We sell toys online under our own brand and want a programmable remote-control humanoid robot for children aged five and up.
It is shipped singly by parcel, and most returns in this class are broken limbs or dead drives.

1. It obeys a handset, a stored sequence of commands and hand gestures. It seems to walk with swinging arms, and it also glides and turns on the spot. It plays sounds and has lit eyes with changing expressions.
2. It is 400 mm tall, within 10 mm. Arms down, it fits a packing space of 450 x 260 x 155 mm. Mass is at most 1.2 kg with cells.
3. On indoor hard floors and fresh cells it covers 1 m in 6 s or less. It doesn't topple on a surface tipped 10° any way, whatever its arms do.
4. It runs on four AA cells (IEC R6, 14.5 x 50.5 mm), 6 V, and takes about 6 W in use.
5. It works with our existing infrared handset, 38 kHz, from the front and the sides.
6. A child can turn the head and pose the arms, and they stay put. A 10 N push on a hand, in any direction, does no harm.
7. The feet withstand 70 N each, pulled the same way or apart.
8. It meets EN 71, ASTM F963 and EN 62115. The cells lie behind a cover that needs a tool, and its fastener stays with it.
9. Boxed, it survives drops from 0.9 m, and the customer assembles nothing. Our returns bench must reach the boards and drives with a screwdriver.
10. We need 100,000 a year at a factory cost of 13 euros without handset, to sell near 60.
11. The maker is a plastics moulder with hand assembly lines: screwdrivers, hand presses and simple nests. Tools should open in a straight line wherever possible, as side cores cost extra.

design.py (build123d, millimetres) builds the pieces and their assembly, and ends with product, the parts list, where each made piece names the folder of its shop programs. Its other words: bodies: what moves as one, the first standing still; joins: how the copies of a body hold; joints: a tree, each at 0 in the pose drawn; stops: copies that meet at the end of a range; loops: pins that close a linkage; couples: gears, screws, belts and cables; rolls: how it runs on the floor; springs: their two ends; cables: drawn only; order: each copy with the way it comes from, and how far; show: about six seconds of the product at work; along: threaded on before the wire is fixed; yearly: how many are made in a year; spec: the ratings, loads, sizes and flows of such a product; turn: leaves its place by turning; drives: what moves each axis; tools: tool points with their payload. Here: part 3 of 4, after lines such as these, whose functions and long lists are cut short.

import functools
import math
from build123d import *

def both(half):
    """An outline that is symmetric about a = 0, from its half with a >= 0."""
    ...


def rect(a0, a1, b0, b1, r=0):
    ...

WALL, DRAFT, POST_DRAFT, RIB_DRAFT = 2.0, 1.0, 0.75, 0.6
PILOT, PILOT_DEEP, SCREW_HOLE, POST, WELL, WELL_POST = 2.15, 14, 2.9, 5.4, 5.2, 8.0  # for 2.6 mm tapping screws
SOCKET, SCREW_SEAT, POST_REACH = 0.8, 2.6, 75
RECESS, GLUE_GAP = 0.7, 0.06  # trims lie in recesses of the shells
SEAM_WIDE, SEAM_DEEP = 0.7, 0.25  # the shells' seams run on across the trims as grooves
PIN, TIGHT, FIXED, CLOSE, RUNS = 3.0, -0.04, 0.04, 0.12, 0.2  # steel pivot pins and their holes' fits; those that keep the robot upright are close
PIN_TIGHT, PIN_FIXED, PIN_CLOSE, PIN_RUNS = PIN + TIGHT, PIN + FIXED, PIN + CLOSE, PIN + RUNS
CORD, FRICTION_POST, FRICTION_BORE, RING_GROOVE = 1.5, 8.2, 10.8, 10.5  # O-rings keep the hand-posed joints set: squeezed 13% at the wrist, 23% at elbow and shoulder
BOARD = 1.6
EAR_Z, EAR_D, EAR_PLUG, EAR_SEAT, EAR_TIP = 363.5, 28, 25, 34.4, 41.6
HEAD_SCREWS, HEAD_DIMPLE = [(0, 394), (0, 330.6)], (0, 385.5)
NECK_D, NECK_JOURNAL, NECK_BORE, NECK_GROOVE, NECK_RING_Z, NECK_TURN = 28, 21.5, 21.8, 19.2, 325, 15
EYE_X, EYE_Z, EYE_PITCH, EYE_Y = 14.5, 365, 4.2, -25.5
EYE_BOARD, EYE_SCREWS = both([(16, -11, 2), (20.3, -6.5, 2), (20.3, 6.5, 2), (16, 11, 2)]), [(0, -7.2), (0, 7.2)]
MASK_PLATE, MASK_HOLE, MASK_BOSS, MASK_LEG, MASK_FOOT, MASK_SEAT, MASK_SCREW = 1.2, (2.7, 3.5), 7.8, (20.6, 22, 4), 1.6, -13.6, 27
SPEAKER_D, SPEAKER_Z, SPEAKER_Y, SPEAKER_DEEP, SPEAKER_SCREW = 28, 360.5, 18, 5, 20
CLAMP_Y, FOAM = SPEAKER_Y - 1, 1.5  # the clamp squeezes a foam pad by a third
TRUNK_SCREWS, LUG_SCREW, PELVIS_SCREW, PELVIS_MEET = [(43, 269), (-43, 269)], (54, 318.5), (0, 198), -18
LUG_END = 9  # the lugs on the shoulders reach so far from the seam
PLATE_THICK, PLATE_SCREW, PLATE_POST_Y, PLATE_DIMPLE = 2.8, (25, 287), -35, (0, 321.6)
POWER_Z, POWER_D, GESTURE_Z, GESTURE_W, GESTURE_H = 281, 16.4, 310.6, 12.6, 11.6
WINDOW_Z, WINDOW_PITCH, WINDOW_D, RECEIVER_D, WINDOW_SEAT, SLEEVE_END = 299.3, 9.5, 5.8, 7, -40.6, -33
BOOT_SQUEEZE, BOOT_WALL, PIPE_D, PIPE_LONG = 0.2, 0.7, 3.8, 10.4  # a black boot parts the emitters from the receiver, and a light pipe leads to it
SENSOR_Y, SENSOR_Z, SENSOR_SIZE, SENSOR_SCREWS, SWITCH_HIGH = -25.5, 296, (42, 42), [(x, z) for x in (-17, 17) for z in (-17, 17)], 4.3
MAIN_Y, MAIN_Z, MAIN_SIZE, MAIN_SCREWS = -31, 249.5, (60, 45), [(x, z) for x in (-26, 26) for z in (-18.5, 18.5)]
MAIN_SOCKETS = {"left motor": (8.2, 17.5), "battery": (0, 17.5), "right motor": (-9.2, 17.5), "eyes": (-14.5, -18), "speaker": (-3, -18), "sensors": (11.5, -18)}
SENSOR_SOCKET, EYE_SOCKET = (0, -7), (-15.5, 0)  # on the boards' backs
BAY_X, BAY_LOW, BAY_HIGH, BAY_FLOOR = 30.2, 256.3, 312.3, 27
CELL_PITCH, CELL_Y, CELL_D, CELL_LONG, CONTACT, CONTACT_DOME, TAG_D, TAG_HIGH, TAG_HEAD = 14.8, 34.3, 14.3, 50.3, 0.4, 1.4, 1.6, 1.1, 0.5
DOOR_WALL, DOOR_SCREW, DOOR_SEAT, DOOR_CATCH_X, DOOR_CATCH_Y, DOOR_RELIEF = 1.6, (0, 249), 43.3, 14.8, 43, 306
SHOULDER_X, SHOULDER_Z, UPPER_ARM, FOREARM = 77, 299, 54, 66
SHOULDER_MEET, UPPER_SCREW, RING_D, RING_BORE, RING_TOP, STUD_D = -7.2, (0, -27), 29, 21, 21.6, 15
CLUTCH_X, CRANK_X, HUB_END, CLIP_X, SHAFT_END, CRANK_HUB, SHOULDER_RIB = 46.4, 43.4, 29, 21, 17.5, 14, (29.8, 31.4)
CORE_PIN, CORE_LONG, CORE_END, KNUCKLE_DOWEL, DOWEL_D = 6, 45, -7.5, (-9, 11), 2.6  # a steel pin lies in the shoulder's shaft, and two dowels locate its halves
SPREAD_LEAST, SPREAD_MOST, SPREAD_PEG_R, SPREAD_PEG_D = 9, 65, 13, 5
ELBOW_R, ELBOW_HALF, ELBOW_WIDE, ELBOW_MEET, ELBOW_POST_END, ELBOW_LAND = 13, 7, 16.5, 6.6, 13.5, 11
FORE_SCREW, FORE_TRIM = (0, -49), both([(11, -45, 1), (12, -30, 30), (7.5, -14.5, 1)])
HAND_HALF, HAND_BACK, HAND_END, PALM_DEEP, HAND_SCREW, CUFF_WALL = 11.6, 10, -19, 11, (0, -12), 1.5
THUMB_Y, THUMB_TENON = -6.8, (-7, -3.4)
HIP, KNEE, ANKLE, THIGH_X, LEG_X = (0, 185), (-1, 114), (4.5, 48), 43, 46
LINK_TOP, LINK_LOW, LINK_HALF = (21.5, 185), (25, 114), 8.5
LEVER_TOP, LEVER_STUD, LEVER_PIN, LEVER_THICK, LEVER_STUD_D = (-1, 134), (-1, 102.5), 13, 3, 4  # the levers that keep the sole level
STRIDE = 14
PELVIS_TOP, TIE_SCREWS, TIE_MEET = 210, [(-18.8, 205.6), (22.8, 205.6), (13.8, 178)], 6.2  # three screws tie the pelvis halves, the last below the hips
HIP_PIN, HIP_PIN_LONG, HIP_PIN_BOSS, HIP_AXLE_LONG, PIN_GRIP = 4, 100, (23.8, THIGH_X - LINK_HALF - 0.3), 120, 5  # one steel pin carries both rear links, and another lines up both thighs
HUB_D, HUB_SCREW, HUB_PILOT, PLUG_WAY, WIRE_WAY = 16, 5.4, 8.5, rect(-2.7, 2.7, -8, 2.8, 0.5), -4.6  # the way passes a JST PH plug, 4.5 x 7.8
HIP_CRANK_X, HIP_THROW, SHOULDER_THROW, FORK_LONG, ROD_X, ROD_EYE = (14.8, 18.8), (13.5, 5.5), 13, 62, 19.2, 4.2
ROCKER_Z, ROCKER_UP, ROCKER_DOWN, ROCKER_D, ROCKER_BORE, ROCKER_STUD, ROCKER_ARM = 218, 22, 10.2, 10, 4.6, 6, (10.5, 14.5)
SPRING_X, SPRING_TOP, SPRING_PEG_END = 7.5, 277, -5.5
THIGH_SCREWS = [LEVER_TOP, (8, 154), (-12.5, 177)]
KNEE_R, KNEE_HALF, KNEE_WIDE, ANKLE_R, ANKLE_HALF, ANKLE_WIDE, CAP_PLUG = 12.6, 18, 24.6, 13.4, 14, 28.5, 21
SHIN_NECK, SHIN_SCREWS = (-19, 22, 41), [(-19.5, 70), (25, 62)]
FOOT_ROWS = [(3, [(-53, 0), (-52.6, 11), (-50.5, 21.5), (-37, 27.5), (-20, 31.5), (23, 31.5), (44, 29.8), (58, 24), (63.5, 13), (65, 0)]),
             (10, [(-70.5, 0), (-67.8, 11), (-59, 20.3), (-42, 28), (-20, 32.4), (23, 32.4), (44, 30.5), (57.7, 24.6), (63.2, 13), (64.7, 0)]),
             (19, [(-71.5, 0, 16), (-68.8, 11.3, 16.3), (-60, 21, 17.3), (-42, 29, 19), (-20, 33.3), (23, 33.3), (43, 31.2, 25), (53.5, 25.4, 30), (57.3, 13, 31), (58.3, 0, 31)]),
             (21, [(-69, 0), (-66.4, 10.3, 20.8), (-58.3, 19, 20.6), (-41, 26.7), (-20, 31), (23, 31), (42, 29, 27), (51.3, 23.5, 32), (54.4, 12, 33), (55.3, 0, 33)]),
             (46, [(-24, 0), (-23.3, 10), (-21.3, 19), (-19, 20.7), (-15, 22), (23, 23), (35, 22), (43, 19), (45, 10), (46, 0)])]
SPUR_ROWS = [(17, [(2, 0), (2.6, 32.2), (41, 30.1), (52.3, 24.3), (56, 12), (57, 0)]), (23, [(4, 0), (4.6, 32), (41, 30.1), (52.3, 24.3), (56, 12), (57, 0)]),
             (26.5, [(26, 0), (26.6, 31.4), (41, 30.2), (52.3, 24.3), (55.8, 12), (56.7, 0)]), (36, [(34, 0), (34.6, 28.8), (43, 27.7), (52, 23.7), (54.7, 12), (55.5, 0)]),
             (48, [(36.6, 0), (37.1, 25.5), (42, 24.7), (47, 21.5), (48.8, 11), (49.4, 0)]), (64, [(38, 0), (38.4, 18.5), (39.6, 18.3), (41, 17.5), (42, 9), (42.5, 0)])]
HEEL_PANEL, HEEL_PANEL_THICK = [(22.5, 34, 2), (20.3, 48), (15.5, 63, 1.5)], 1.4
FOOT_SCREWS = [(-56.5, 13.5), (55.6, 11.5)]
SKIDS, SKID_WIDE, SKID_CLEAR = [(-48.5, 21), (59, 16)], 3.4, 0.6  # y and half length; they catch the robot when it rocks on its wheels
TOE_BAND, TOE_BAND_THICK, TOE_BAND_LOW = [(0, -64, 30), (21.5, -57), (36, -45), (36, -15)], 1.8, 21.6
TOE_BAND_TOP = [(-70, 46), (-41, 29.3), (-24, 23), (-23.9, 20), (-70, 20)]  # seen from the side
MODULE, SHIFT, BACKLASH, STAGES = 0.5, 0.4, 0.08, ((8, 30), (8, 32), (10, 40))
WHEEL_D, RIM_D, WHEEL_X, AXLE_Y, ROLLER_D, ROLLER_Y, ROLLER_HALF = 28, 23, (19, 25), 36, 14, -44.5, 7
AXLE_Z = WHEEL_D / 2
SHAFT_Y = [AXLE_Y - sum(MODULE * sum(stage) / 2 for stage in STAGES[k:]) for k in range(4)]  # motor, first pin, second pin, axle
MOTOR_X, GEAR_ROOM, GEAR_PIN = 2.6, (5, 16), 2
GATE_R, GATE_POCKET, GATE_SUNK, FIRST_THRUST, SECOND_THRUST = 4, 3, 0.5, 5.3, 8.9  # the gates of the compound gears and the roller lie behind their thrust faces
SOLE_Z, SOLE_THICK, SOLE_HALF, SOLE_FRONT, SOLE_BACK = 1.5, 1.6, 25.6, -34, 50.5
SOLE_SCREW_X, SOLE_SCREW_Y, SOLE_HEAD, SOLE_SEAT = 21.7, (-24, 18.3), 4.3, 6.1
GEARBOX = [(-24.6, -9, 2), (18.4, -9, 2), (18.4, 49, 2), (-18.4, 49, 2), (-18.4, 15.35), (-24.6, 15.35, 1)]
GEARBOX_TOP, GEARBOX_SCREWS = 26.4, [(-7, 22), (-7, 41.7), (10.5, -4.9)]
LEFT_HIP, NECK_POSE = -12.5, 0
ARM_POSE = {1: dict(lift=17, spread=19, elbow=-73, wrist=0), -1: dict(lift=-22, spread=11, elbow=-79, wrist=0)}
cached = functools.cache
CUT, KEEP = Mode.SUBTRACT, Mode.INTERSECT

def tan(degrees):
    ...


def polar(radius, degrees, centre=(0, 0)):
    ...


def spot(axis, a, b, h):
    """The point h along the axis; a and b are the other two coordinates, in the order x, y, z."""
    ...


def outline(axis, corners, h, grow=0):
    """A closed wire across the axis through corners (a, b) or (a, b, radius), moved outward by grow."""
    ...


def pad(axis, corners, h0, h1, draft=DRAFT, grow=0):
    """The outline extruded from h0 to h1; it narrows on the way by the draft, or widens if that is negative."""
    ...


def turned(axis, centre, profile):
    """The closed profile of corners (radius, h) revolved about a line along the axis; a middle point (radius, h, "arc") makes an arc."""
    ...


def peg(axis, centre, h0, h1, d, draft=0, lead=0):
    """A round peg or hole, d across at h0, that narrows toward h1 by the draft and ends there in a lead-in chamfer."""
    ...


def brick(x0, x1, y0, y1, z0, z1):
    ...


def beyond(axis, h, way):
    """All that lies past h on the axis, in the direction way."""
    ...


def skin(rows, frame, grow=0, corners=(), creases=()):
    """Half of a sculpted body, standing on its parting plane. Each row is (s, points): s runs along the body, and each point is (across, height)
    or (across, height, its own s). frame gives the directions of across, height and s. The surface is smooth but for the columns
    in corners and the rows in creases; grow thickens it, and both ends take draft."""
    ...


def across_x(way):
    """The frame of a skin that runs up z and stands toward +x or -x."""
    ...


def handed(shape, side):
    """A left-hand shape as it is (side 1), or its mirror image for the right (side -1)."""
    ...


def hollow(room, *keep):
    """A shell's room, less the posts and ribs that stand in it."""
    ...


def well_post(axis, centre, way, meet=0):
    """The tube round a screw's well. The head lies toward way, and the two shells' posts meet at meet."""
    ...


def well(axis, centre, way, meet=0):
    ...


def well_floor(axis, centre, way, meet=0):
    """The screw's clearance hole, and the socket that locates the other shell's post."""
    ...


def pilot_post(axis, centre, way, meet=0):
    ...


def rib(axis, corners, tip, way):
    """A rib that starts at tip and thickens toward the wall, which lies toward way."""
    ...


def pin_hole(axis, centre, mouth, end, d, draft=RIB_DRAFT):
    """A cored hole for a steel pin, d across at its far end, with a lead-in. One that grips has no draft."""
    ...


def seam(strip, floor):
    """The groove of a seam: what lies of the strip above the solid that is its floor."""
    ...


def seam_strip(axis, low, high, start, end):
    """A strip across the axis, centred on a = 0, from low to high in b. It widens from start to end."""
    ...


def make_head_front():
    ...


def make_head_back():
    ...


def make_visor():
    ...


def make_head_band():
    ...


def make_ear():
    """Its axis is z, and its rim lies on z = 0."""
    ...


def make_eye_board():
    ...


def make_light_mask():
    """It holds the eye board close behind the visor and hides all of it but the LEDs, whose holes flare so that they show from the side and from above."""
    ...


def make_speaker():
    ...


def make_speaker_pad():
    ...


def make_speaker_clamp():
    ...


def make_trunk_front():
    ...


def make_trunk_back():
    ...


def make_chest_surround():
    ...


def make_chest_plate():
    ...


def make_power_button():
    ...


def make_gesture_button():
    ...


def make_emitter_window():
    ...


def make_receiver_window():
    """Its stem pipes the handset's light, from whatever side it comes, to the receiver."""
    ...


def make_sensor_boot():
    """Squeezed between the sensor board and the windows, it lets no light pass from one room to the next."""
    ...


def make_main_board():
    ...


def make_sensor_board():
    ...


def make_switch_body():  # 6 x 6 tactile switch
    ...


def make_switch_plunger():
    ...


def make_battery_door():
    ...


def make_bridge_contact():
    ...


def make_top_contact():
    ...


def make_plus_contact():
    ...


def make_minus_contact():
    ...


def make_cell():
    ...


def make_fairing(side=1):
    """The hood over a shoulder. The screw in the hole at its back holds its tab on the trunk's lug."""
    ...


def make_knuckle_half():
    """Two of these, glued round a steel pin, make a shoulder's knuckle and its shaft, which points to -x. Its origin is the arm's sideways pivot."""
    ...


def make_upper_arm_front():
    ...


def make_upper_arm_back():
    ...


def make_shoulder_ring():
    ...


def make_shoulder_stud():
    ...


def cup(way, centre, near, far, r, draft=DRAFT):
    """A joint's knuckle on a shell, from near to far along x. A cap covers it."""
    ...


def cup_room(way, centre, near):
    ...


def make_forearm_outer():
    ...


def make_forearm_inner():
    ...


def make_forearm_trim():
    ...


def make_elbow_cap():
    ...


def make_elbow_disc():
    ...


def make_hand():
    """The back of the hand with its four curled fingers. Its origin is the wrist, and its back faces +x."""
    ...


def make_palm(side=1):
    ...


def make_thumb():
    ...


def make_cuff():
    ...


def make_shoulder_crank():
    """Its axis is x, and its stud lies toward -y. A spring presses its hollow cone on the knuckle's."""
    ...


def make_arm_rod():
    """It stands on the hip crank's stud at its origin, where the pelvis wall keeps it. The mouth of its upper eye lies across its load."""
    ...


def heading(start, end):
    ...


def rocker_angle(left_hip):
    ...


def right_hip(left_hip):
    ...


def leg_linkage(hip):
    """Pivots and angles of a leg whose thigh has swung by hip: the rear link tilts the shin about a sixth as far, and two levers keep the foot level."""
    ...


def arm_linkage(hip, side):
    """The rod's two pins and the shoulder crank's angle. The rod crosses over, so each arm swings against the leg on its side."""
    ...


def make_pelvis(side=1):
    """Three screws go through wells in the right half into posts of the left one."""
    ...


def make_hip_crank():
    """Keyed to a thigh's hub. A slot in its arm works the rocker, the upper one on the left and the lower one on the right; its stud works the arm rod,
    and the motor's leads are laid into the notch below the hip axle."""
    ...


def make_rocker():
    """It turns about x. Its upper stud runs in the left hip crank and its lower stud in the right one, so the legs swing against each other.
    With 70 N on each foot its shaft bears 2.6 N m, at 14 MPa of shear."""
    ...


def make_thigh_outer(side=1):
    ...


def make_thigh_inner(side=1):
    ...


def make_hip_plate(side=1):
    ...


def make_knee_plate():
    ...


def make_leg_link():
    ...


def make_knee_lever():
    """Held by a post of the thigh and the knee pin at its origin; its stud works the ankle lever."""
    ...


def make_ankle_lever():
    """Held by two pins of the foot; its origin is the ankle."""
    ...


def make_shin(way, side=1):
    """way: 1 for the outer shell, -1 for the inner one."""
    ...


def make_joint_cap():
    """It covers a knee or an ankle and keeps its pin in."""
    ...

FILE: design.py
@cached
def foot_skin(way, grow=0):
    return skin(FOOT_ROWS, across_x(way), grow, (2, 4, 5), (1, 2, 3))


@cached
def spur_skin(way):
    return skin(SPUR_ROWS, across_x(way), 0, (1, 3), (1, 2, 3, 4))


def spur_room(way, grow=0):
    return Solid.make_loft([outline("x", [(36.5, 34), (53.6, 34), (47.2, 48), (43, 57), (39.6, 57), (38.7, 48)], 0, grow),
                            outline("x", [(36.9, 34.4), (51.8, 34.4), (46, 47.5), (42.3, 55), (39.9, 55), (39.1, 47.5)], way * 18.5, grow),
                            outline("x", [(37.3, 34.6), (48.5, 34.6), (44.3, 44.5), (42, 48), (40, 48), (39.2, 44.5)], way * (22.5 + grow), grow)], ruled=True)


def lever_pin():
    return polar(LEVER_PIN, heading(LEVER_STUD, ANKLE), ANKLE)

def foot_openings(way):
    """For the shin's neck, the sole, the wheels and the roller."""
    front, back, _ = SHIN_NECK
    return [pad("x", rect(front - 1.3, back + 1.3, 39.5, 55), 0, way * (ANKLE_HALF + 0.5)), pad("x", rect(SOLE_FRONT - 0.4, SOLE_BACK + 0.4, -2, 6), 0, way * (SOLE_HALF + 0.15), RIB_DRAFT),
            pad("x", rect(ROLLER_Y - ROLLER_D / 2 - 0.7, SOLE_FRONT, -2, 6.1), 0, way * (ROLLER_HALF + 0.8)),
            *[brick(0, way * (SOLE_HALF + 0.15), y - 4, y + 4, 0, SOLE_SEAT) for y in SOLE_SCREW_Y]]


def sole_pilots(way):
    return [peg("z", (way * SOLE_SCREW_X, y), -5, SOLE_HEAD + 8.7, PILOT + 0.3, POST_DRAFT) for y in SOLE_SCREW_Y]


def foot_pins(way):
    """Each blind pin hole's place, mouth and end."""
    return [(lever_pin(), LEVER_THICK + 0.5 if way > 0 else 0, 12.2), ((ROLLER_Y, ROLLER_D / 2), ROLLER_HALF + 0.4, 15.2)]


def make_foot(way, side=1):
    posts = [pilot_post("x", at, -1) if way > 0 else well_post("x", at, -1) for at in FOOT_SCREWS]
    bosses = [peg("x", at, way * mouth, way * 40, 6, -POST_DRAFT) for at, mouth, _ in foot_pins(way)]
    ledges = [rib("x", rect(y - 2.6, y + 2.6, 4, SOLE_HEAD + 10.2), way * (SOLE_SCREW_X - 2.7), way) for y in SOLE_SCREW_Y]  # the sole is screwed up against them
    with BuildPart() as shell:
        add([foot_skin(way), spur_skin(way), cup(way, ANKLE, ANKLE_HALF + 0.5, ANKLE_WIDE, ANKLE_R)])
        add([pad("x", [(y + a, z, r) for a, z, r in both([(SKID_WIDE / 2, SKID_CLEAR, 1.5), (SKID_WIDE / 2, 4.2, 0)])], 0, way * half, RIB_DRAFT) for y, half in SKIDS])
        add(hollow(foot_skin(way, -WALL).fuse(spur_room(way)), cup(way, ANKLE, ANKLE_HALF + 0.5, 40, ANKLE_R - 0.6, -DRAFT), *posts, *bosses, *ledges), mode=CUT)
        add([*foot_openings(way), *sole_pilots(way)], mode=CUT)
        add([ankle_room(way), peg("x", ANKLE, way * 24, way * ANKLE_HALF, PIN_TIGHT if way > 0 else PIN_FIXED, 0, -0.8)], mode=CUT)
        add([pin_hole("x", at, way * mouth, way * end, PIN_FIXED) for at, mouth, end in foot_pins(way)], mode=CUT)
        if way > 0:
            add([p & beyond("x", 0, -1) for p in posts])
        else:
            add([cut("x", at, -1) for at in FOOT_SCREWS for cut in (well, well_floor)], mode=CUT)
    return handed(shell.part, side)


def ankle_room(way):
    return cup_room(way, ANKLE, ANKLE_HALF + 0.5).cut(peg("x", ANKLE, 0, way * 24, 7.2, DRAFT))


def both_feet(grow):
    return foot_skin(1, grow).fuse(foot_skin(-1, grow))


def both_spurs(behind):
    return spur_skin(1).fuse(spur_skin(-1)).moved(Pos(0, behind, 0))


def heel_cutter():
    return pad("y", both(HEEL_PANEL), 40, 60)


def heel_panel_face():
    return (both_spurs(HEEL_PANEL_THICK) & heel_cutter()).cut(seam(seam_strip("y", 33, 63.5, 42, 60), both_spurs(HEEL_PANEL_THICK - SEAM_DEEP)))


def make_heel_panel():
    with BuildPart() as panel:
        add(heel_panel_face())
        add(both_spurs(GLUE_GAP), mode=CUT)
    return panel.part


def toe_cutter():
    return pad("z", both(TOE_BAND), TOE_BAND_LOW, 50) & pad("x", TOE_BAND_TOP, -40, 40, 0)


def toe_band_face():
    return (both_feet(TOE_BAND_THICK) & toe_cutter()).cut(seam(seam_strip("z", -66, -40, 22, 42), both_feet(TOE_BAND_THICK - SEAM_DEEP)))


def make_toe_band():
    with BuildPart() as band:
        add(toe_band_face())
        add(both_feet(GLUE_GAP), mode=CUT)
    return band.part


# ---------------------------------------------------------------- Foot drive


def teeth(count, shift, x0, x1):
    """An involute spur gear about x, with a tooth toward +y."""
    pitch = MODULE * count / 2
    base, root, tip = pitch * math.cos(math.radians(20)), pitch - MODULE * (1.25 - shift), pitch + MODULE * (1 + shift - 0.15 * (shift > 0))

    def involute(r):
        angle = math.acos(min(base / r, 1))
        return math.tan(angle) - angle

    def flank(r, k, way):
        half = (MODULE * (math.pi / 2 + 2 * shift * tan(20)) - BACKLASH) / (2 * pitch) + involute(pitch) - involute(r)
        return spot("x", *polar(r, 360 * k / count + way * math.degrees(half)), x0)

    start, edges = max(base, root + 0.05), []
    for k in range(count):
        edges += [Edge.make_line(flank(root, k, way), flank(start, k, way)) for way in (1, -1)]
        edges += [Edge.make_three_point_arc(flank(start, k, way), flank((start + tip) / 2, k, way), flank(tip, k, way)) for way in (1, -1)]
        edges += [Edge.make_line(flank(tip, k, -1), flank(tip, k, 1)), Edge.make_line(flank(root, k, 1), flank(root, k + 1, -1))]
    return Solid.extrude(Face(Wire(edges)), (x1 - x0, 0, 0))


def make_motor_pinion():
    with BuildPart() as pinion:
        add(teeth(STAGES[0][0], SHIFT, 5, 8.5))
        add(peg("x", (0, 0), 4, 9, 1.96), mode=CUT)  # 0.04 tight on the motor's knurled shaft
    return pinion.part


def gate_pocket(thrust):
    """In the back of a gear whose thrust face lies at that x."""
    return peg("x", (0, GATE_R), thrust, thrust + GATE_SUNK, GATE_POCKET, 10)


def make_first_gear():
    with BuildPart() as gear:
        add([teeth(STAGES[0][1], -SHIFT, 5.6, 8.1), teeth(STAGES[1][0], SHIFT, 8.1, 12.1), peg("x", (0, 0), 5.6, FIRST_THRUST, 4.2)])
        add([peg("x", (0, 0), 5, 16, GEAR_PIN + 0.12), gate_pocket(FIRST_THRUST)], mode=CUT)
    return gear.part


def make_second_gear():
    with BuildPart() as gear:
        add([teeth(STAGES[1][1], -SHIFT, SECOND_THRUST, 11.4), teeth(STAGES[2][0], SHIFT, 11.4, 15.6)])
        add([peg("x", (0, 0), 8, 16, GEAR_PIN + 0.12), gate_pocket(SECOND_THRUST)], mode=CUT)
    return gear.part


def make_axle_gear():
    with BuildPart() as gear:
        add([teeth(STAGES[2][1], -SHIFT, 12.3, 15.3), peg("x", (0, 0), 12.3, 8.3, 6.4, DRAFT)])
        add(peg("x", (0, 0), 8, 16, PIN - 0.08), mode=CUT)  # pressed on the axle's knurl
    return gear.part


def make_axle():
    """Its axis is z. It is knurled under the wheels and the gear."""
    with BuildPart() as axle:
        Cylinder(PIN / 2, 2 * WHEEL_X[1], align=(Align.CENTER, Align.CENTER, Align.MIN))
        chamfer(axle.edges().filter_by(GeomType.CIRCLE), 0.3)
    return axle.part


def make_wheel():
    """Its axis is z, and its inner face lies on z = 0."""
    wide, r = WHEEL_X[1] - WHEEL_X[0], RIM_D / 2
    with BuildPart() as wheel:
        with BuildSketch(Plane.XZ):
            Polygon((PIN / 2 - 0.04, 0), (r + 1, 0), (r + 1, 1), (r, 1), (r - 0.08, wide), (r - 1.6, wide), (r - 1.7, 1.8), (3.3, 1.8), (3.2, wide), (PIN / 2 - 0.04, wide), align=None)
        revolve(axis=Axis.Z)
    return wheel.part


def make_tyre():
    wide, r = WHEEL_X[1] - WHEEL_X[0], WHEEL_D / 2
    with BuildPart() as tyre:
        with BuildSketch(Plane.XZ):
            Polygon((RIM_D / 2 - 0.27, 1), (r - 0.5, 1), (r, 1.5), (r - 0.05, wide - 0.5), (r - 0.5, wide), (RIM_D / 2 - 0.35, wide), align=None)  # stretched by 2% on the rim
        revolve(axis=Axis.Z)
    return tyre.part


def make_roller():
    r, bore, rim = ROLLER_D / 2, PIN_RUNS / 2, ROLLER_HALF - GATE_SUNK
    half = [(bore, 0), (bore + 0.09, ROLLER_HALF), (2.9, ROLLER_HALF), (3, 0.9), (r - 1.8, 0.9), (r - 1.7, rim), (r - 0.5, rim), (r - 0.08, rim - 0.5), (r, 0)]
    with BuildPart() as roller:
        with BuildSketch(Plane.XZ):
            Polygon(*half, *[(x, -z) for x, z in half[-2:0:-1]], align=None)
        revolve(axis=Axis.Z)
    return roller.part


def gearbox_rooms(end):
    """The motor's bay, the gears' and the spare corner, from the shafts' level to end."""
    motor, (left, right) = SHAFT_Y[0], GEAR_ROOM
    return [pad("z", corners, AXLE_Z, end, RIB_DRAFT) for corners in (rect(MOTOR_X - 25.2, MOTOR_X + 0.2, motor - 10.8, motor + 10.25), rect(left - 0.15, right + 0.15, -7.2, 47.3), rect(-16.2, MOTOR_X + 0.2, 16.2, 47.3))]


def gearbox_seats():
    """Half-round seats for the motor's two bosses, the gear pins and the axle."""
    motor = (SHAFT_Y[0], AXLE_Z)
    return [peg("x", motor, MOTOR_X - 28, MOTOR_X - 24, 10.06), peg("x", motor, MOTOR_X, GEAR_ROOM[0] + 1, 6.06), peg("x", (AXLE_Y, AXLE_Z), -18.5, 18.5, PIN_RUNS),
            *[peg("x", (y, AXLE_Z), 3.3, 17.5, GEAR_PIN + 0.04) for y in SHAFT_Y[1:3]]]


def gearbox_ribs(way):
    """Two ribs that bear on the motor's flat, and two that keep the gears in their places; way is -1 in the sole and 1 in the cover."""
    end = AXLE_Z + way * 15
    return [*[pad("z", rect(x - 0.8, x + 0.8, SHAFT_Y[0] - 12, SHAFT_Y[0] + 12), AXLE_Z + way * 7.55, end, -RIB_DRAFT) for x in (MOTOR_X - 5, MOTOR_X - 17)],
            *[pad("z", rect(x0, x1, y - 1.9, y + 1.9), AXLE_Z, end, -RIB_DRAFT) for x0, x1, y in ((12.4, 17, SHAFT_Y[1]), (4, 8.6, SHAFT_Y[2]))]]


def sole_outline():
    wheel, reach = WHEEL_X[0] - 0.3, 10.3
    return both([(SOLE_HALF, SOLE_FRONT, 1), (SOLE_HALF, AXLE_Y - reach), (wheel, AXLE_Y - reach), (wheel, AXLE_Y + reach), (SOLE_HALF, AXLE_Y + reach), (SOLE_HALF, SOLE_BACK, 1)])


def sole_screws():
    return [(side * SOLE_SCREW_X, y) for side in (1, -1) for y in SOLE_SCREW_Y]


def make_sole():
    """The underside of the foot, and the lower half of its gearbox. Four screws let the whole drive down out of the foot."""
    floor = SOLE_Z + SOLE_THICK
    posts = [peg("z", at, AXLE_Z, SOLE_Z, POST, -POST_DRAFT) for at in GEARBOX_SCREWS]
    with BuildPart() as sole:
        add([pad("z", sole_outline(), SOLE_Z, floor, 0), pad("z", GEARBOX, AXLE_Z, floor, -RIB_DRAFT)])
        add([peg("z", at, SOLE_SEAT, floor, WELL + 2.2, -DRAFT) for at in sole_screws()])
        add([pad("z", rect(x - 0.7, x + 0.7, SOLE_FRONT + 1, -8), floor, floor + 2.8, 0) for x in (-16, 0, 16)])
        add([hollow(room, *posts, *gearbox_ribs(-1)) for room in gearbox_rooms(floor)], mode=CUT)
        add([*gearbox_seats(), *[peg("z", at, AXLE_Z, floor + 1, PILOT, POST_DRAFT) for at in GEARBOX_SCREWS]], mode=CUT)
        add([cutter for at in sole_screws() for cutter in (peg("z", at, SOLE_HEAD, 0, WELL, -POST_DRAFT), peg("z", at, SOLE_HEAD, SOLE_SEAT, SCREW_HOLE))], mode=CUT)
    return sole.part


def cover_wells():
    return [peg("z", at, AXLE_Z + WALL, GEARBOX_TOP + 1, WELL, -POST_DRAFT) for at in GEARBOX_SCREWS]


def make_gearbox_cover():
    posts = [peg("z", at, AXLE_Z, GEARBOX_TOP, WELL_POST - 0.2, -POST_DRAFT) for at in GEARBOX_SCREWS]
    with BuildPart() as cover:
        add(pad("z", GEARBOX, AXLE_Z, GEARBOX_TOP, RIB_DRAFT))
        add([hollow(room, *posts, *gearbox_ribs(1)) for room in gearbox_rooms(GEARBOX_TOP - 1.6)], mode=CUT)
        add([*gearbox_seats(), *cover_wells(), *[peg("z", at, AXLE_Z, AXLE_Z + 3, SCREW_HOLE) for at in GEARBOX_SCREWS]], mode=CUT)
        add(pad("z", rect(MOTOR_X - 24.6, MOTOR_X - 19.5, SHAFT_Y[0] - 5.5, SHAFT_Y[0] + 5.5, 1), GEARBOX_TOP - 2, GEARBOX_TOP + 1, 0), mode=CUT)  # for the motor's leads
    return cover.part


def make_motor():
    with BuildPart() as motor:
        add(peg("x", (0, 0), MOTOR_X - 25, MOTOR_X, 20) & brick(-30, 10, -10, 10, -7.5, 7.5))
        add([peg("x", (0, 0), MOTOR_X - 27, MOTOR_X - 25, 10), peg("x", (0, 0), MOTOR_X, MOTOR_X + 1.6, 6)])
        add(peg("x", (0, 0), MOTOR_X - 4, MOTOR_X + 2, 2.06), mode=CUT)
    return motor.part


def make_motor_shaft():
    with BuildPart() as shaft:
        add(peg("x", (0, 0), MOTOR_X - 3.9, MOTOR_X + 9.5, 2))
    return shaft.part


# ---------------------------------------------------------------- Standard parts and springs


def make_screw(length):
    with BuildPart() as screw:
        add(turned("z", (0, 0), [(0, -length), (0.25, -length), (1.3, 2.08 - length), (1.3, 0), (2.45, 0), (2.45, 1.25), (1.65, 2.16), (0, 2.16)]))
        add([brick(-1.2, 1.2, -0.3, 0.3, 1, 3), brick(-0.3, 0.3, -1.2, 1.2, 1, 3)], mode=CUT)
    return screw.part


def make_pin(d, length):
    with BuildPart() as pin:
        Cylinder(d / 2, length, align=(Align.CENTER, Align.CENTER, Align.MIN))
        chamfer(pin.edges().filter_by(GeomType.CIRCLE), d / 10)
    return pin.part


def make_o_ring(bore):
    with BuildPart() as ring:
        Torus((bore + CORD) / 2, CORD / 2)
    return ring.part


def make_tube(outer, inner, length):
    """A washer, or the room that a coil spring takes as fitted."""
    with BuildPart() as tube:
        with BuildSketch():
            Circle(outer / 2)
            Circle(inner / 2, mode=CUT)
        extrude(amount=length)
    return tube.part


def make_clip():
    with BuildPart() as clip:
        with BuildSketch():
            Circle(8)
            Circle(4, mode=CUT)
            Polygon((0, 3.2), (3, 3.2), (9, 5), (9, -5), (3, -3.2), (0, -3.2), align=None, mode=CUT)
        extrude(amount=1)
    return clip.part


# ---------------------------------------------------------------- Where each link stands

SIDES = (1, -1)  # left, right


def carried(old, new, degrees):
    """Takes a pivot (y, z) from old to new, and turns its link about x."""
    return Pos(0, *new) * Rot(degrees, 0, 0) * Pos(0, -old[0], -old[1])


def flip(side):
    return Rot(0, 0, 0 if side > 0 else 180)


def on(axis, centre, h, way=1):
    """Stands a piece's z along an axis, toward way."""
    return Pos(spot(axis, *centre, h)) * {"x": Rot(0, 90 * way, 0), "y": Rot(-90 * way, 0, 0), "z": Rot(0 if way > 0 else 180, 0, 0)}[axis]


LEG = {1: leg_linkage(LEFT_HIP), -1: leg_linkage(right_hip(LEFT_HIP))}
SWING = {s: arm_linkage(LEG[s]["hip"], s) for s in SIDES}
TRUNK = Pos(0, 0, ANKLE[1] - min(LEG[s]["ankle"][1] for s in SIDES))  # in a stride the trunk sinks a little
HEAD = TRUNK * Rot(0, 0, NECK_POSE)
HIPS = {s: TRUNK * carried(HIP, HIP, LEG[s]["hip"]) for s in SIDES}
THIGH = {s: Pos(s * THIGH_X, 0, 0) * HIPS[s] for s in SIDES}
REAR_LINK = {s: TRUNK * Pos(s * THIGH_X, 0, 0) * carried(LINK_TOP, LINK_TOP, LEG[s]["link"]) for s in SIDES}
SHIN = {s: TRUNK * Pos(s * LEG_X, 0, 0) * carried(KNEE, LEG[s]["knee"], LEG[s]["shin"]) for s in SIDES}
FOOT = {s: TRUNK * Pos(s * LEG_X, 0, 0) * carried(ANKLE, LEG[s]["ankle"], LEG[s]["foot"]) for s in SIDES}
ROCKER = TRUNK * Pos(0, HIP[0], ROCKER_Z) * Rot(rocker_angle(LEFT_HIP), 0, 0)
ROD = {s: TRUNK * Pos(0, *SWING[s]["low"]) * Rot(SWING[s]["rod"], 0, 0) * flip(s) for s in SIDES}
CRANK = {s: TRUNK * Pos(0, 0, SHOULDER_Z) * Rot(SWING[s]["crank"], 0, 0) * flip(s) for s in SIDES}
KNUCKLE = {s: TRUNK * Pos(s * SHOULDER_X, 0, SHOULDER_Z) * Rot(ARM_POSE[s]["lift"], 0, 0) for s in SIDES}
UPPER = {s: KNUCKLE[s] * Rot(0, -s * ARM_POSE[s]["spread"], 0) for s in SIDES}
FORE = {s: UPPER[s] * Pos(0, 0, -UPPER_ARM) * Rot(ARM_POSE[s]["elbow"], 0, 0) for s in SIDES}
HAND = {s: FORE[s] * Pos(0, 0, -FOREARM) * Rot(0, 0, ARM_POSE[s]["wrist"]) for s in SIDES}
EYES = HEAD * on("y", (0, EYE_Z), EYE_Y + BOARD, -1)
SENSORS = TRUNK * on("y", (0, SENSOR_Z), SENSOR_Y + BOARD, -1)
MAIN = TRUNK * on("y", (0, MAIN_Z), MAIN_Y, 1)
CELL_X = [(k - 1.5) * CELL_PITCH for k in range(4)]
CELL_START = CONTACT + CONTACT_DOME + CELL_LONG  # from the end wall at a cell's plus pole to its minus pole


def contact_place(x, way):
    """A contact plate on the bay's lower (1) or upper (-1) end wall."""
    return TRUNK * Pos(x, CELL_Y, BAY_LOW if way > 0 else BAY_HIGH) * Rot(0, 0 if way > 0 else 180, 0)


def gear_phase(k):
    """How far shaft k is turned, so that its wheel's gap meets the tooth before it."""
    return 0 if k == 0 else (180 - gear_phase(k - 1) * STAGES[k - 1][0]) / STAGES[k - 1][1]


def shaft_place(side, k):
    return FOOT[side] * Pos(0, SHAFT_Y[k], AXLE_Z) * Rot(gear_phase(k), 0, 0)


SPRING_LOW, SPRING_HIGH = (ROCKER * Pos(SPRING_X, 0, ROCKER_UP)).position, (TRUNK * Pos(SPRING_X, 0, SPRING_TOP + 1.5)).position
SPRING_HOOK = 1.6  # from a peg's middle to the first coil
SPRING_LONG = (SPRING_HIGH - SPRING_LOW).length - 2 * SPRING_HOOK
SPRING_WAY = (SPRING_HIGH - SPRING_LOW).normalized()
CENTRING_SPRING, CLUTCH_SPRING = (4.4, 0.5), (13.6, 1.4)  # outer diameter, wire

if __name__ == "__main__":
    screw, short_screw, long_screw, lug_screw = make_screw(8), make_screw(6), make_screw(12), make_screw(16)
    o_ring, wrist_ring = make_o_ring(RING_GROOVE - 2 * CORD), make_o_ring(8)
    pin = {size: make_pin(*size) for size in ((2, 14), (3, 24), (3, 30), (3, 45), (CORE_PIN, CORE_LONG))}
    ear, emitter_window, cell, bridge = make_ear(), make_emitter_window(), make_cell(), make_bridge_contact()
    switch_body, switch_plunger = make_switch_body(), make_switch_plunger()
    knuckle, crank, rod, hip_crank = make_knuckle_half(), make_shoulder_crank(), make_arm_rod(), make_hip_crank()
    clutch_spring, clip, washer = make_tube(CLUTCH_SPRING[0], CLUTCH_SPRING[0] - 2 * CLUTCH_SPRING[1], HUB_END - CLIP_X), make_clip(), make_tube(6, 2.7, 0.5)
    upper_front, upper_back, ring, stud = make_upper_arm_front(), make_upper_arm_back(), make_shoulder_ring(), make_shoulder_stud()
    fore_outer, fore_inner, trim, elbow_cap, elbow_disc = make_forearm_outer(), make_forearm_inner(), make_forearm_trim(), make_elbow_cap(), make_elbow_disc()
    hand, thumb, cuff = make_hand(), make_thumb(), make_cuff()
    knee_plate, link, knee_lever, ankle_lever = make_knee_plate(), make_leg_link(), make_knee_lever(), make_ankle_lever()
    cap, toe_band, heel_panel = make_joint_cap(), make_toe_band(), make_heel_panel()
    sole, cover, motor, motor_shaft, pinion = make_sole(), make_gearbox_cover(), make_motor(), make_motor_shaft(), make_motor_pinion()
    first_gear, second_gear, axle_gear, axle, wheel, tyre, roller = make_first_gear(), make_second_gear(), make_axle_gear(), make_axle(), make_wheel(), make_tyre(), make_roller()
    assembly = Compound(children=[
        TRUNK * make_trunk_front(),  # Trunk front-1
        TRUNK * make_trunk_back(),  # Trunk back-1
        *[TRUNK * on("y", at, SCREW_SEAT) * screw for at in TRUNK_SCREWS],  # Trunk screw
        TRUNK * on("y", PELVIS_SCREW, PELVIS_MEET + SCREW_SEAT) * screw,  # Trunk screw-3
        TRUNK * make_chest_surround(),  # Chest surround-1
        TRUNK * make_chest_plate(),  # Chest plate-1
        *[TRUNK * on("y", (s * PLATE_SCREW[0], PLATE_SCREW[1]), PLATE_POST_Y + 1.6) * screw for s in SIDES],  # Plate screw
        TRUNK * make_fairing(1),  # Left fairing-1
        TRUNK * make_fairing(-1),  # Right fairing-1
        *[TRUNK * on("y", (s * LUG_SCREW[0], LUG_SCREW[1]), LUG_END + WALL) * lug_screw for s in SIDES],  # Fairing screw
        TRUNK * make_power_button(),  # Power button-1
        TRUNK * make_gesture_button(),  # Gesture button-1
        *[TRUNK * on("y", (s * WINDOW_PITCH, WINDOW_Z), WINDOW_SEAT, -1) * emitter_window for s in SIDES],  # Emitter window
        TRUNK * on("y", (0, WINDOW_Z), WINDOW_SEAT, -1) * make_receiver_window(),  # Receiver window-1
        TRUNK * on("y", (0, WINDOW_Z), SENSOR_Y + BOOT_SQUEEZE, -1) * make_sensor_boot(),  # Sensor boot-1
        SENSORS * make_sensor_board(),  # Sensor board-1
        *[TRUNK * on("y", (0, z), SENSOR_Y, -1) * switch_body for z in (POWER_Z, GESTURE_Z)],  # Switch body
        *[TRUNK * on("y", (0, z), SENSOR_Y, -1) * switch_plunger for z in (POWER_Z, GESTURE_Z)],  # Switch plunger
        MAIN * make_main_board(),  # Main board-1
        *[TRUNK * on("y", (x, SENSOR_Z + z), SENSOR_Y + BOARD) * screw for x, z in SENSOR_SCREWS],  # Board screw
        *[TRUNK * on("y", (x, MAIN_Z + z), MAIN_Y + BOARD) * screw for x, z in MAIN_SCREWS],  # Board screw
        *[contact_place(x, way) * bridge for x, way in ((-CELL_PITCH, 1), (CELL_PITCH, 1))],  # Bridge contact
        contact_place(0, -1) * make_top_contact(),  # Top contact-1
        contact_place(CELL_X[3], -1) * make_plus_contact(),  # Plus contact-1
        contact_place(CELL_X[0], -1) * make_minus_contact(),  # Minus contact-1
        *[TRUNK * (on("z", (x, CELL_Y), BAY_HIGH - CELL_START) if k % 2 else on("z", (x, CELL_Y), BAY_LOW + CELL_START, -1)) * cell for k, x in enumerate(CELL_X)],  # Cell
        TRUNK * make_battery_door(),  # Battery door-1
        TRUNK * on("y", DOOR_SCREW, DOOR_SEAT + 1.6) * screw,  # Door screw-1
        TRUNK * on("y", DOOR_SCREW, DOOR_SEAT - 0.7) * make_tube(5, 2.6, 0.5),  # Door washer-1
        HEAD * make_head_front(),  # Head front-1
        HEAD * make_head_back(),  # Head back-1
        *[HEAD * on("y", at, SCREW_SEAT) * screw for at in HEAD_SCREWS],  # Head screw
        HEAD * make_visor(),  # Visor-1
        HEAD * make_head_band(),  # Head band-1
        *[HEAD * on("x", (0, EAR_Z), s * EAR_SEAT, s) * ear for s in SIDES],  # Ear
        EYES * make_eye_board(),  # Eye board-1
        EYES * Pos(0, 0, BOARD) * make_light_mask(),  # Light mask-1
        *[EYES * on("z", at, 0, -1) * screw for at in EYE_SCREWS],  # Eye screw
        *[HEAD * on("y", (s * MASK_SCREW, EYE_Z), MASK_SEAT + MASK_FOOT) * screw for s in SIDES],  # Mask screw
        HEAD * on("y", (0, SPEAKER_Z), SPEAKER_Y) * make_speaker(),  # Speaker-1
        HEAD * on("y", (0, SPEAKER_Z), SPEAKER_Y, -1) * make_speaker_pad(),  # Speaker pad-1
        HEAD * on("y", (0, SPEAKER_Z), CLAMP_Y, -1) * make_speaker_clamp(),  # Speaker clamp-1
        *[HEAD * on("y", (s * SPEAKER_SCREW, SPEAKER_Z), CLAMP_Y - WALL, -1) * screw for s in SIDES],  # Speaker screw
        HEAD * Pos(0, 0, NECK_RING_Z) * make_o_ring(19),  # Neck ring-1
        TRUNK * make_pelvis(1),  # Left pelvis-1
        TRUNK * make_pelvis(-1),  # Right pelvis-1
        *[TRUNK * on("x", at, -TIE_MEET - SCREW_SEAT, -1) * long_screw for at in TIE_SCREWS],  # Pelvis screw
        TRUNK * on("x", LINK_TOP, -HIP_PIN_LONG / 2) * make_pin(HIP_PIN, HIP_PIN_LONG),  # Hip pin-1
        HIPS[1] * on("x", HIP, -HIP_AXLE_LONG / 2) * make_pin(HIP_PIN, HIP_AXLE_LONG),  # Hip axle-1
        *[HIPS[s] * Pos(0, *HIP) * flip(s) * hip_crank for s in SIDES],  # Hip crank
        *[HIPS[s] * on("x", (HIP[0], HIP[1] + HUB_SCREW), s * HIP_CRANK_X[0], -s) * long_screw for s in SIDES],  # Hip screw
        ROCKER * make_rocker(),  # Rocker-1
        Plane(SPRING_LOW + SPRING_WAY * SPRING_HOOK, z_dir=SPRING_WAY).location * make_tube(CENTRING_SPRING[0], CENTRING_SPRING[0] - 2 * CENTRING_SPRING[1], SPRING_LONG),  # Centring spring-1
        TRUNK * on("y", (SPRING_X, SPRING_TOP + 1.5), SPRING_PEG_END + 1.4) * make_tube(8, 2.95, 0.3),  # Spring keeper-1
        *[ROD[s] * rod for s in SIDES],  # Arm rod
        *[CRANK[s] * crank for s in SIDES],  # Shoulder crank
        *[CRANK[s] * on("x", (-SHOULDER_THROW, 0), CRANK_X - 3.4, -1) * washer for s in SIDES],  # Crank washer
        *[CRANK[s] * on("x", (-SHOULDER_THROW, 0), CRANK_X - 3.9, -1) * short_screw for s in SIDES],  # Crank screw
        *[KNUCKLE[s] * flip(s) * Rot(turn, 0, 0) * knuckle for s in SIDES for turn in (0, 180)],  # Knuckle half
        *[KNUCKLE[s] * flip(s) * on("x", (0, 0), CORE_END, -1) * pin[CORE_PIN, CORE_LONG] for s in SIDES],  # Knuckle pin
        *[KNUCKLE[s] * flip(s) * on("x", (0, 0), CLIP_X - SHOULDER_X) * clutch_spring for s in SIDES],  # Clutch spring
        *[KNUCKLE[s] * flip(s) * on("x", (0, 0), CLIP_X - SHOULDER_X, -1) * clip for s in SIDES],  # Clip
        *[KNUCKLE[s] * on("y", (0, 0), 0) * o_ring for s in SIDES],  # Shoulder O-ring
        *[UPPER[s] * upper_front for s in SIDES],  # Upper arm front
        *[UPPER[s] * upper_back for s in SIDES],  # Upper arm back
        *[UPPER[s] * on("y", at, meet + SCREW_SEAT) * screw for s in SIDES for at, meet in (((0, 0), SHOULDER_MEET), (UPPER_SCREW, 0))],  # Arm screw
        *[UPPER[s] * ring for s in SIDES],  # Shoulder ring
        *[UPPER[s] * on("y", (0, 0), 0.7 - RING_TOP, -1) * stud for s in SIDES],  # Shoulder stud
        *[UPPER[s] * on("x", (0, -UPPER_ARM), 0) * o_ring for s in SIDES],  # Elbow O-ring
        *[FORE[s] * flip(s) * fore_outer for s in SIDES],  # Forearm outer
        *[FORE[s] * flip(s) * fore_inner for s in SIDES],  # Forearm inner
        *[FORE[s] * flip(s) * on("x", at, meet - SCREW_SEAT, -1) * screw for s in SIDES for at, meet in (((0, 0), ELBOW_MEET), (FORE_SCREW, 0))],  # Forearm screw
        *[FORE[s] * flip(s) * trim for s in SIDES],  # Forearm trim
        *[FORE[s] * Rot(60, 0, 0) * on("x", (0, 0), s * ELBOW_WIDE, s) * elbow_cap for s in SIDES],  # Elbow cap

        *[FORE[s] * on("x", (0, 0), -s * ELBOW_WIDE, -s) * elbow_disc for s in SIDES],  # Elbow disc
        *[HAND[s] * flip(s) * hand for s in SIDES],  # Hand
        HAND[1] * make_palm(1),  # Left palm-1
        HAND[-1] * make_palm(-1),  # Right palm-1
        *[HAND[s] * Pos(0, THUMB_Y, 0) * flip(s) * thumb for s in SIDES],  # Thumb
        *[HAND[s] * flip(s) * cuff for s in SIDES],  # Cuff
        *[HAND[s] * flip(s) * on("x", HAND_SCREW, -SCREW_SEAT, -1) * screw for s in SIDES],  # Hand screw
        *[HAND[s] * Pos(0, 0, 1) * wrist_ring for s in SIDES],  # Wrist O-ring
        THIGH[1] * make_thigh_outer(1),  # Left thigh outer-1
        THIGH[1] * make_thigh_inner(1),  # Left thigh inner-1
        THIGH[-1] * make_thigh_outer(-1),  # Right thigh outer-1
        THIGH[-1] * make_thigh_inner(-1),  # Right thigh inner-1
        *[THIGH[s] * on("x", at, -s * SCREW_SEAT, -s) * screw for s in SIDES for at in THIGH_SCREWS],  # Thigh screw
        THIGH[1] * make_hip_plate(1),  # Left hip plate-1
        THIGH[-1] * make_hip_plate(-1),  # Right hip plate-1
        *[THIGH[s] * knee_plate for s in SIDES],  # Knee plate
        *[THIGH[s] * Pos(0, *KNEE) * flip(s) * knee_lever for s in SIDES],  # Knee lever
        *[HIPS[s] * on("x", KNEE, s * LEG_X - 22.5) * pin[3, 45] for s in SIDES],  # Knee pin
        *[HIPS[s] * on("x", KNEE, s * (LEG_X + way * KNEE_WIDE), s * way) * cap for s in SIDES for way in (1, -1)],  # Knee cap
        *[REAR_LINK[s] * link for s in SIDES],  # Leg link
        SHIN[1] * make_shin(1, 1),  # Left shin outer-1
        SHIN[1] * make_shin(-1, 1),  # Left shin inner-1
        SHIN[-1] * make_shin(1, -1),  # Right shin outer-1
        SHIN[-1] * make_shin(-1, -1),  # Right shin inner-1
        *[SHIN[s] * on("x", at, -s * SCREW_SEAT, -s) * screw for s in SIDES for at in SHIN_SCREWS],  # Shin screw
        *[SHIN[s] * on("x", LINK_LOW, s * (THIGH_X - LEG_X) - 12) * pin[3, 24] for s in SIDES],  # Link pin
        FOOT[1] * make_foot(1, 1),  # Left foot outer-1
        FOOT[1] * make_foot(-1, 1),  # Left foot inner-1
        FOOT[-1] * make_foot(1, -1),  # Right foot outer-1
        FOOT[-1] * make_foot(-1, -1),  # Right foot inner-1
        *[FOOT[s] * on("x", at, -s * SCREW_SEAT, -s) * screw for s in SIDES for at in FOOT_SCREWS],  # Foot screw
        *[FOOT[s] * toe_band for s in SIDES],  # Toe band
        *[FOOT[s] * heel_panel for s in SIDES],  # Heel panel
        *[FOOT[s] * Pos(s * 0.3, *ANKLE) * Rot(heading(ANKLE, LEVER_STUD) - 90, 0, 0) * flip(s) * ankle_lever for s in SIDES],  # Ankle lever
        *[FOOT[s] * on("x", ANKLE, -22.5) * pin[3, 45] for s in SIDES],  # Ankle pin
        *[FOOT[s] * on("x", lever_pin(), -12) * pin[3, 24] for s in SIDES],  # Lever pin
        *[FOOT[s] * on("x", ANKLE, way * ANKLE_WIDE, way) * cap for s in SIDES for way in (1, -1)],  # Ankle cap
        *[FOOT[s] * sole for s in SIDES],  # Sole
        *[FOOT[s] * on("z", at, SOLE_HEAD, -1) * screw for s in SIDES for at in sole_screws()],  # Sole screw
        *[FOOT[s] * cover for s in SIDES],  # Gearbox cover
        *[FOOT[s] * on("z", at, AXLE_Z + WALL) * screw for s in SIDES for at in GEARBOX_SCREWS],  # Gearbox screw
        *[shaft_place(s, 0) * motor for s in SIDES],  # Motor
        *[shaft_place(s, 0) * motor_shaft for s in SIDES],  # Motor shaft
        *[shaft_place(s, 0) * pinion for s in SIDES],  # Motor pinion
        *[FOOT[s] * on("x", (y, AXLE_Z), 3.4) * pin[2, 14] for s in SIDES for y in SHAFT_Y[1:3]],  # Gear pin
        *[shaft_place(s, 1) * first_gear for s in SIDES],  # First gear
        *[shaft_place(s, 2) * second_gear for s in SIDES],  # Second gear
        *[shaft_place(s, 3) * axle_gear for s in SIDES],  # Axle gear
        *[shaft_place(s, 3) * on("x", (0, 0), -WHEEL_X[1]) * axle for s in SIDES],  # Axle
        *[shaft_place(s, 3) * on("x", (0, 0), way * WHEEL_X[0], way) * wheel for s in SIDES for way in (1, -1)],  # Wheel
        *[shaft_place(s, 3) * on("x", (0, 0), way * WHEEL_X[0], way) * tyre for s in SIDES for way in (1, -1)],  # Tyre
        *[FOOT[s] * on("x", (ROLLER_Y, ROLLER_D / 2), 0) * roller for s in SIDES],  # Roller
        *[FOOT[s] * on("x", (ROLLER_Y, ROLLER_D / 2), -15) * pin[3, 30] for s in SIDES],  # Roller pin
    ])


# ---------------------------------------------------------------- Product

WHITE, SILVER, NATURAL, BLACK = "#e9e9ee plastic", "#a9abb0 paint", "#f1eee2 plastic", "#101012 plastic"
NAME = {1: "left", -1: "right"}
POM = "acetal (POM)"


def moulded(material, finish, *names):
    return {name: {"folder": name.lower().replace(" ", "_"), "material": material, "finish": finish} for name in names}


def bought(what, *names, **more):
    return {name: {"bought": what, **more} for name in names}


def pair(*names):
    return [f"{side} {name}" for name in names for side in ("Left", "Right")]


def all_of(name, count):
    return [f"{name}-{k + 1}" for k in range(count)]


def of(side, name, each=0):
    """A side's copy of a piece, or the list of them where each side has several. A name in lower case is a handed piece."""
    if name[0].islower():
        return f"{NAME[side].title()} {name}-1"
    return all_of(name, 2 * each)[:each] if each and side > 0 else all_of(name, 2 * each)[each:] if each else f"{name}-{1 if side > 0 else 2}"


def each_of(side, *names):
    return [copy for name in names for copy in (of(side, *name) if isinstance(name, tuple) else [of(side, name)])]


def at(place, *point):
    return [round(v, 3) for v in (place * Pos(*point)).position]


def toward(place, *way):
    return [round(v, 5) for v in ((place * Pos(*way)).position - place.position).normalized()]


def hinge(name, base, body, place, point=(0, 0, 0), axis=(1, 0, 0), **more):
    return {"name": name, "type": "hinge", "on": base, "moves": body, "at": at(place, *point), "axis": toward(place, *axis), **more}


def put(copies, place=None, way=(0, 0, 1), travel=40):
    step = {"put": copies if isinstance(copies, list) else [copies]}
    return {**step, "from": toward(place, *way), "travel": travel} if place else step


def group(name, *steps):
    return {"group": name, "steps": list(steps)}


def lead(d, colour, *stations):
    return {"d": d, "finish": f"{colour} plastic", "through": [[body, at(place, *point), toward(place, *way)] for body, place, point, way in stations]}


UP, DOWN, FRONT, BACK, LEFT, RIGHT = (0, 0, 1), (0, 0, -1), (0, -1, 0), (0, 1, 0), (1, 0, 0), (-1, 0, 0)
FORK = (0, LEVER_STUD[0] - ANKLE[0], LEVER_STUD[1] - ANKLE[1])  # the way the ankle lever points
SHAFTS = ("motor", "first gear", "second gear", "axle")
BUTTONS = (("power", POWER_Z), ("gesture", GESTURE_Z))


def side_bodies(s):
    bodies = {"thigh": ("thigh outer", "thigh inner", ("Thigh screw", 3), "hip plate", "Knee plate", "Knee lever", "Knee pin", ("Knee cap", 2), "Hip crank", "Hip screw"),
              "link": ("Leg link",),
              "shin": ("shin outer", "shin inner", ("Shin screw", 2), "Link pin"),
              "foot": ("foot outer", "foot inner", ("Foot screw", 2), "Toe band", "Heel panel", "Ankle lever", "Ankle pin", "Lever pin", ("Ankle cap", 2), "Sole", ("Sole screw", 4), "Gearbox cover",
                       ("Gearbox screw", 3), "Motor", ("Gear pin", 2), "Roller pin"),
              "motor": ("Motor shaft", "Motor pinion"), "first gear": ("First gear",), "second gear": ("Second gear",),
              "axle": ("Axle", "Axle gear", ("Wheel", 2), ("Tyre", 2)), "roller": ("Roller",),
              "rod": ("Arm rod",), "crank": ("Shoulder crank", "Crank washer", "Crank screw"),
              "knuckle": (("Knuckle half", 2), "Knuckle pin", "Clip", "Clutch spring", "Shoulder O-ring"),
              "upper arm": ("Upper arm front", "Upper arm back", ("Arm screw", 2), "Shoulder ring", "Shoulder stud", "Elbow O-ring"),
              "forearm": ("Forearm outer", "Forearm inner", ("Forearm screw", 2), "Forearm trim", "Elbow cap", "Elbow disc"),
              "hand": ("Hand", "palm", "Thumb", "Cuff", "Hand screw", "Wrist O-ring")}
    return {f"{NAME[s]} {body}": each_of(s, *names) + ["Hip axle-1"] * (body == "thigh" and s > 0) for body, names in bodies.items()}


def side_joins(s):
    glued = [("hip plate", "thigh outer"), ("Knee plate", "thigh outer"), ("Toe band", "foot outer"), ("Heel panel", "foot outer"), ("Shoulder ring", "Upper arm front"),
             ("Shoulder stud", "Upper arm front"), ("Forearm trim", "Forearm outer"), ("Elbow cap", "Forearm outer"), ("Elbow disc", "Forearm inner"), ("Thumb", "palm"),
             ("Ear", "Head back-1"), ("Emitter window", "Trunk front-1")]
    joins = [[of(s, a), b if b.endswith("-1") else of(s, b), "glue"] for a, b in glued]
    joins += [[cap, of(s, shell), "glue"] for cap, shell in zip(of(s, "Knee cap", 2), ("thigh outer", "thigh inner"))]
    joins += [[cap, of(s, shell), "glue"] for cap, shell in zip(of(s, "Ankle cap", 2)[::s], ("foot outer", "foot inner"))]
    joins += [[of(s, "Motor pinion"), of(s, "Motor shaft"), "press"], [of(s, "Axle gear"), of(s, "Axle"), "press"], [of(s, "Switch body"), "Sensor board-1", "solder"]]
    joins += [[*of(s, "Knuckle half", 2), "glue"], ["Hip pin-1", of(s, "pelvis"), "press"]]
    joins += [[*each_of(s, *names), "press"] for names in (("Ankle pin", "foot outer"), ("Knee pin", "thigh outer"), ("Link pin", "shin outer"), ("Ankle lever", "Lever pin"),
                                                           ("Knee lever", "thigh outer"))]  # light fits; caps and bosses keep these pieces in as well
    return joins + [join for wheel, tyre in zip(of(s, "Wheel", 2), of(s, "Tyre", 2)) for join in ([wheel, of(s, "Axle"), "press"], [tyre, wheel, "press"])]


def side_joints(s):
    n, pose = NAME[s] + " ", ARM_POSE[s]
    stride = {"range": [-STRIDE - LEFT_HIP, STRIDE - LEFT_HIP]} if s > 0 else {}
    leg = [hinge(n + name, *(upper, n + lower)[::-s], place, point, (-s, 0, 0), **more) for name, upper, lower, place, point, more in (
        ("hip", "trunk", "thigh", HIPS[s], (s * 24, *HIP), stride), ("knee", n + "thigh", "shin", SHIN[s], (0, *KNEE), {}), ("ankle", n + "shin", "foot", FOOT[s], (0, *ANKLE), {}))]
    return [*leg[::-s],
            hinge(n + "link", "trunk", n + "link", REAR_LINK[s], (0, *LINK_TOP)),
            *[hinge(n + shaft, n + "foot", n + shaft, shaft_place(s, k), (10, 0, 0)) for k, shaft in enumerate(SHAFTS)],
            hinge(n + "roller", n + "foot", n + "roller", FOOT[s], (0, ROLLER_Y, ROLLER_D / 2)),
            hinge(n + "rod", n + "thigh", n + "rod", ROD[s], (ROD_X + 3, 0, 0), (s, 0, 0)),
            hinge(n + "arm swing", "trunk", n + "crank", CRANK[s], (SHOULDER_RIB[1], 0, 0), (s, 0, 0)),
            hinge(n + "shoulder", n + "crank", n + "knuckle", CRANK[s], (CLUTCH_X, 0, 0), (s, 0, 0), holds_by=[of(s, "Shoulder crank"), of(s, "Knuckle half", 2)[0]], after={n + "spread": 30 - pose["spread"]}),
            hinge(n + "spread", n + "knuckle", n + "upper arm", UPPER[s], axis=(0, -s, 0), range=[SPREAD_LEAST - pose["spread"], SPREAD_MOST - pose["spread"]],
                  holds_by=each_of(s, "Shoulder O-ring", "Upper arm back")),
            hinge(n + "elbow", n + "upper arm", n + "forearm", FORE[s], range=[-90 - pose["elbow"], -pose["elbow"]], holds_by=each_of(s, "Elbow O-ring", "Forearm inner")),
            hinge(n + "wrist", n + "forearm", n + "hand", HAND[s], axis=UP, holds_by=each_of(s, "Wrist O-ring", "Forearm inner"))]


def side_stops(s):
    n, pose = NAME[s] + " ", ARM_POSE[s]
    return [*[{"joint": n + "spread", "at": angle - pose["spread"], "between": [of(s, "Upper arm front"), of(s, "Knuckle half", 2)[s > 0]]} for angle in (SPREAD_LEAST, SPREAD_MOST)],
            *[{"joint": n + "elbow", "at": angle - pose["elbow"], "between": each_of(s, shell, "Forearm outer")} for angle, shell in ((-90, "Upper arm front"), (0, "Upper arm back"))]]


def side_loops(s):
    n = NAME[s] + " "
    return [{"between": [n + "link", n + "shin"], "at": at(SHIN[s], s * (THIGH_X - LEG_X), *LINK_LOW), "axis": LEFT},
            {"between": [n + "foot", n + "thigh"], "type": "slot", "at": at(THIGH[s], s * 1.6 * LEVER_THICK, *LEVER_STUD), "axis": LEFT, "along": toward(FOOT[s], *FORK)},
            {"between": [n + "thigh", "rocker"], "type": "slot", "at": at(ROCKER, s * sum(HIP_CRANK_X) / 2, 0, ROCKER_UP if s > 0 else -ROCKER_DOWN), "axis": LEFT, "along": toward(HIPS[s], *UP)},
            {"between": [n + "rod", n + "crank"], "at": at(CRANK[s], CRANK_X - 1.7, -SHOULDER_THROW, 0), "axis": LEFT}]


def side_couples(s):
    gears = each_of(s, "Motor pinion", "First gear", "Second gear", "Axle gear")
    return [{"follows": f"{NAME[s]} {SHAFTS[k]}", "drive": f"{NAME[s]} {SHAFTS[k + 1]}", "ratio": -wheel / pinion, "between": gears[k:k + 2]} for k, (pinion, wheel) in reversed(list(enumerate(STAGES)))]


def plug(socket, shift):
    """Where a lead enters a socket of the main board."""
    x, y = MAIN_SOCKETS[socket]
    return [("trunk", MAIN, (x + shift, y, BOARD + high), DOWN) for high in (9, 0.5)]


def motor_lead(s, k):
    foot, shin, thigh = (f"{NAME[s]} {body}" for body in ("foot", "shin", "thigh"))
    inward, apart, hub = (-s, 0, 0), k * 0.6, HIP[1] + WIRE_WAY
    return lead(1, "red" if k > 0 else "black", *[(foot, FOOT[s], (MOTOR_X - 22, SHAFT_Y[0] + 3 * k, z), UP) for z in (AXLE_Z + 7.6, GEARBOX_TOP)],
                (foot, FOOT[s], (-13.5 + apart, k - 2, 30.8), (1, -1, 0.15)), *[(shin, SHIN[s], (apart - 6, y, z), UP) for y, z in ((-9, 43), (-9, 56))], (shin, SHIN[s], (apart - 6 * s, -9, 104), UP),
                *[(thigh, THIGH[s], (-4 * s, y + apart, z), UP) for y, z in ((-8, 126), (-3, 165), (0, 175))], *[(thigh, THIGH[s], (s * (x - THIGH_X), apart, hub), inward) for x in (32, 14)],
                ("trunk", TRUNK, (s * 8.5, apart - 8, 189), (-s * 0.2, -0.4, 1)), *[("trunk", TRUNK, (s * 4 + apart, y, z), UP) for y, z in ((-12, 210), (-13, 223))], *plug(f"{NAME[s]} motor", k))


def battery_lead(k):
    return lead(1.2, "red" if k > 0 else "black", *[("trunk", TRUNK, (k * 1.5 * CELL_PITCH, y, BAY_HIGH - TAG_HIGH), FRONT) for y in (BAY_FLOOR - WALL - TAG_HEAD, BAY_FLOOR - 6)],
                *[("trunk", TRUNK, (k * x, 14, z), DOWN) for x, z in ((4, 290), (1, 252))], *plug("battery", -k))


def head_lead(d, colour, start, way, x, y, socket, k):
    return lead(d, colour, ("head", HEAD, start, way), *[("head", HEAD, (k * x, y, z), DOWN) for z in (338, 320)], ("trunk", TRUNK, (MAIN_SOCKETS[socket][0] / 2 + k * d, y - 5, 285), DOWN), *plug(socket, k))


def sensor_lead(k):
    return lead(1.6, "grey", *[("trunk", SENSORS, (SENSOR_SOCKET[0] + 3 * k, SENSOR_SOCKET[1], -low), DOWN) for low in (0.5, 6)], ("trunk", TRUNK, (4 + 2 * k, -11.5, 280), DOWN), *plug("sensors", 3 * k))
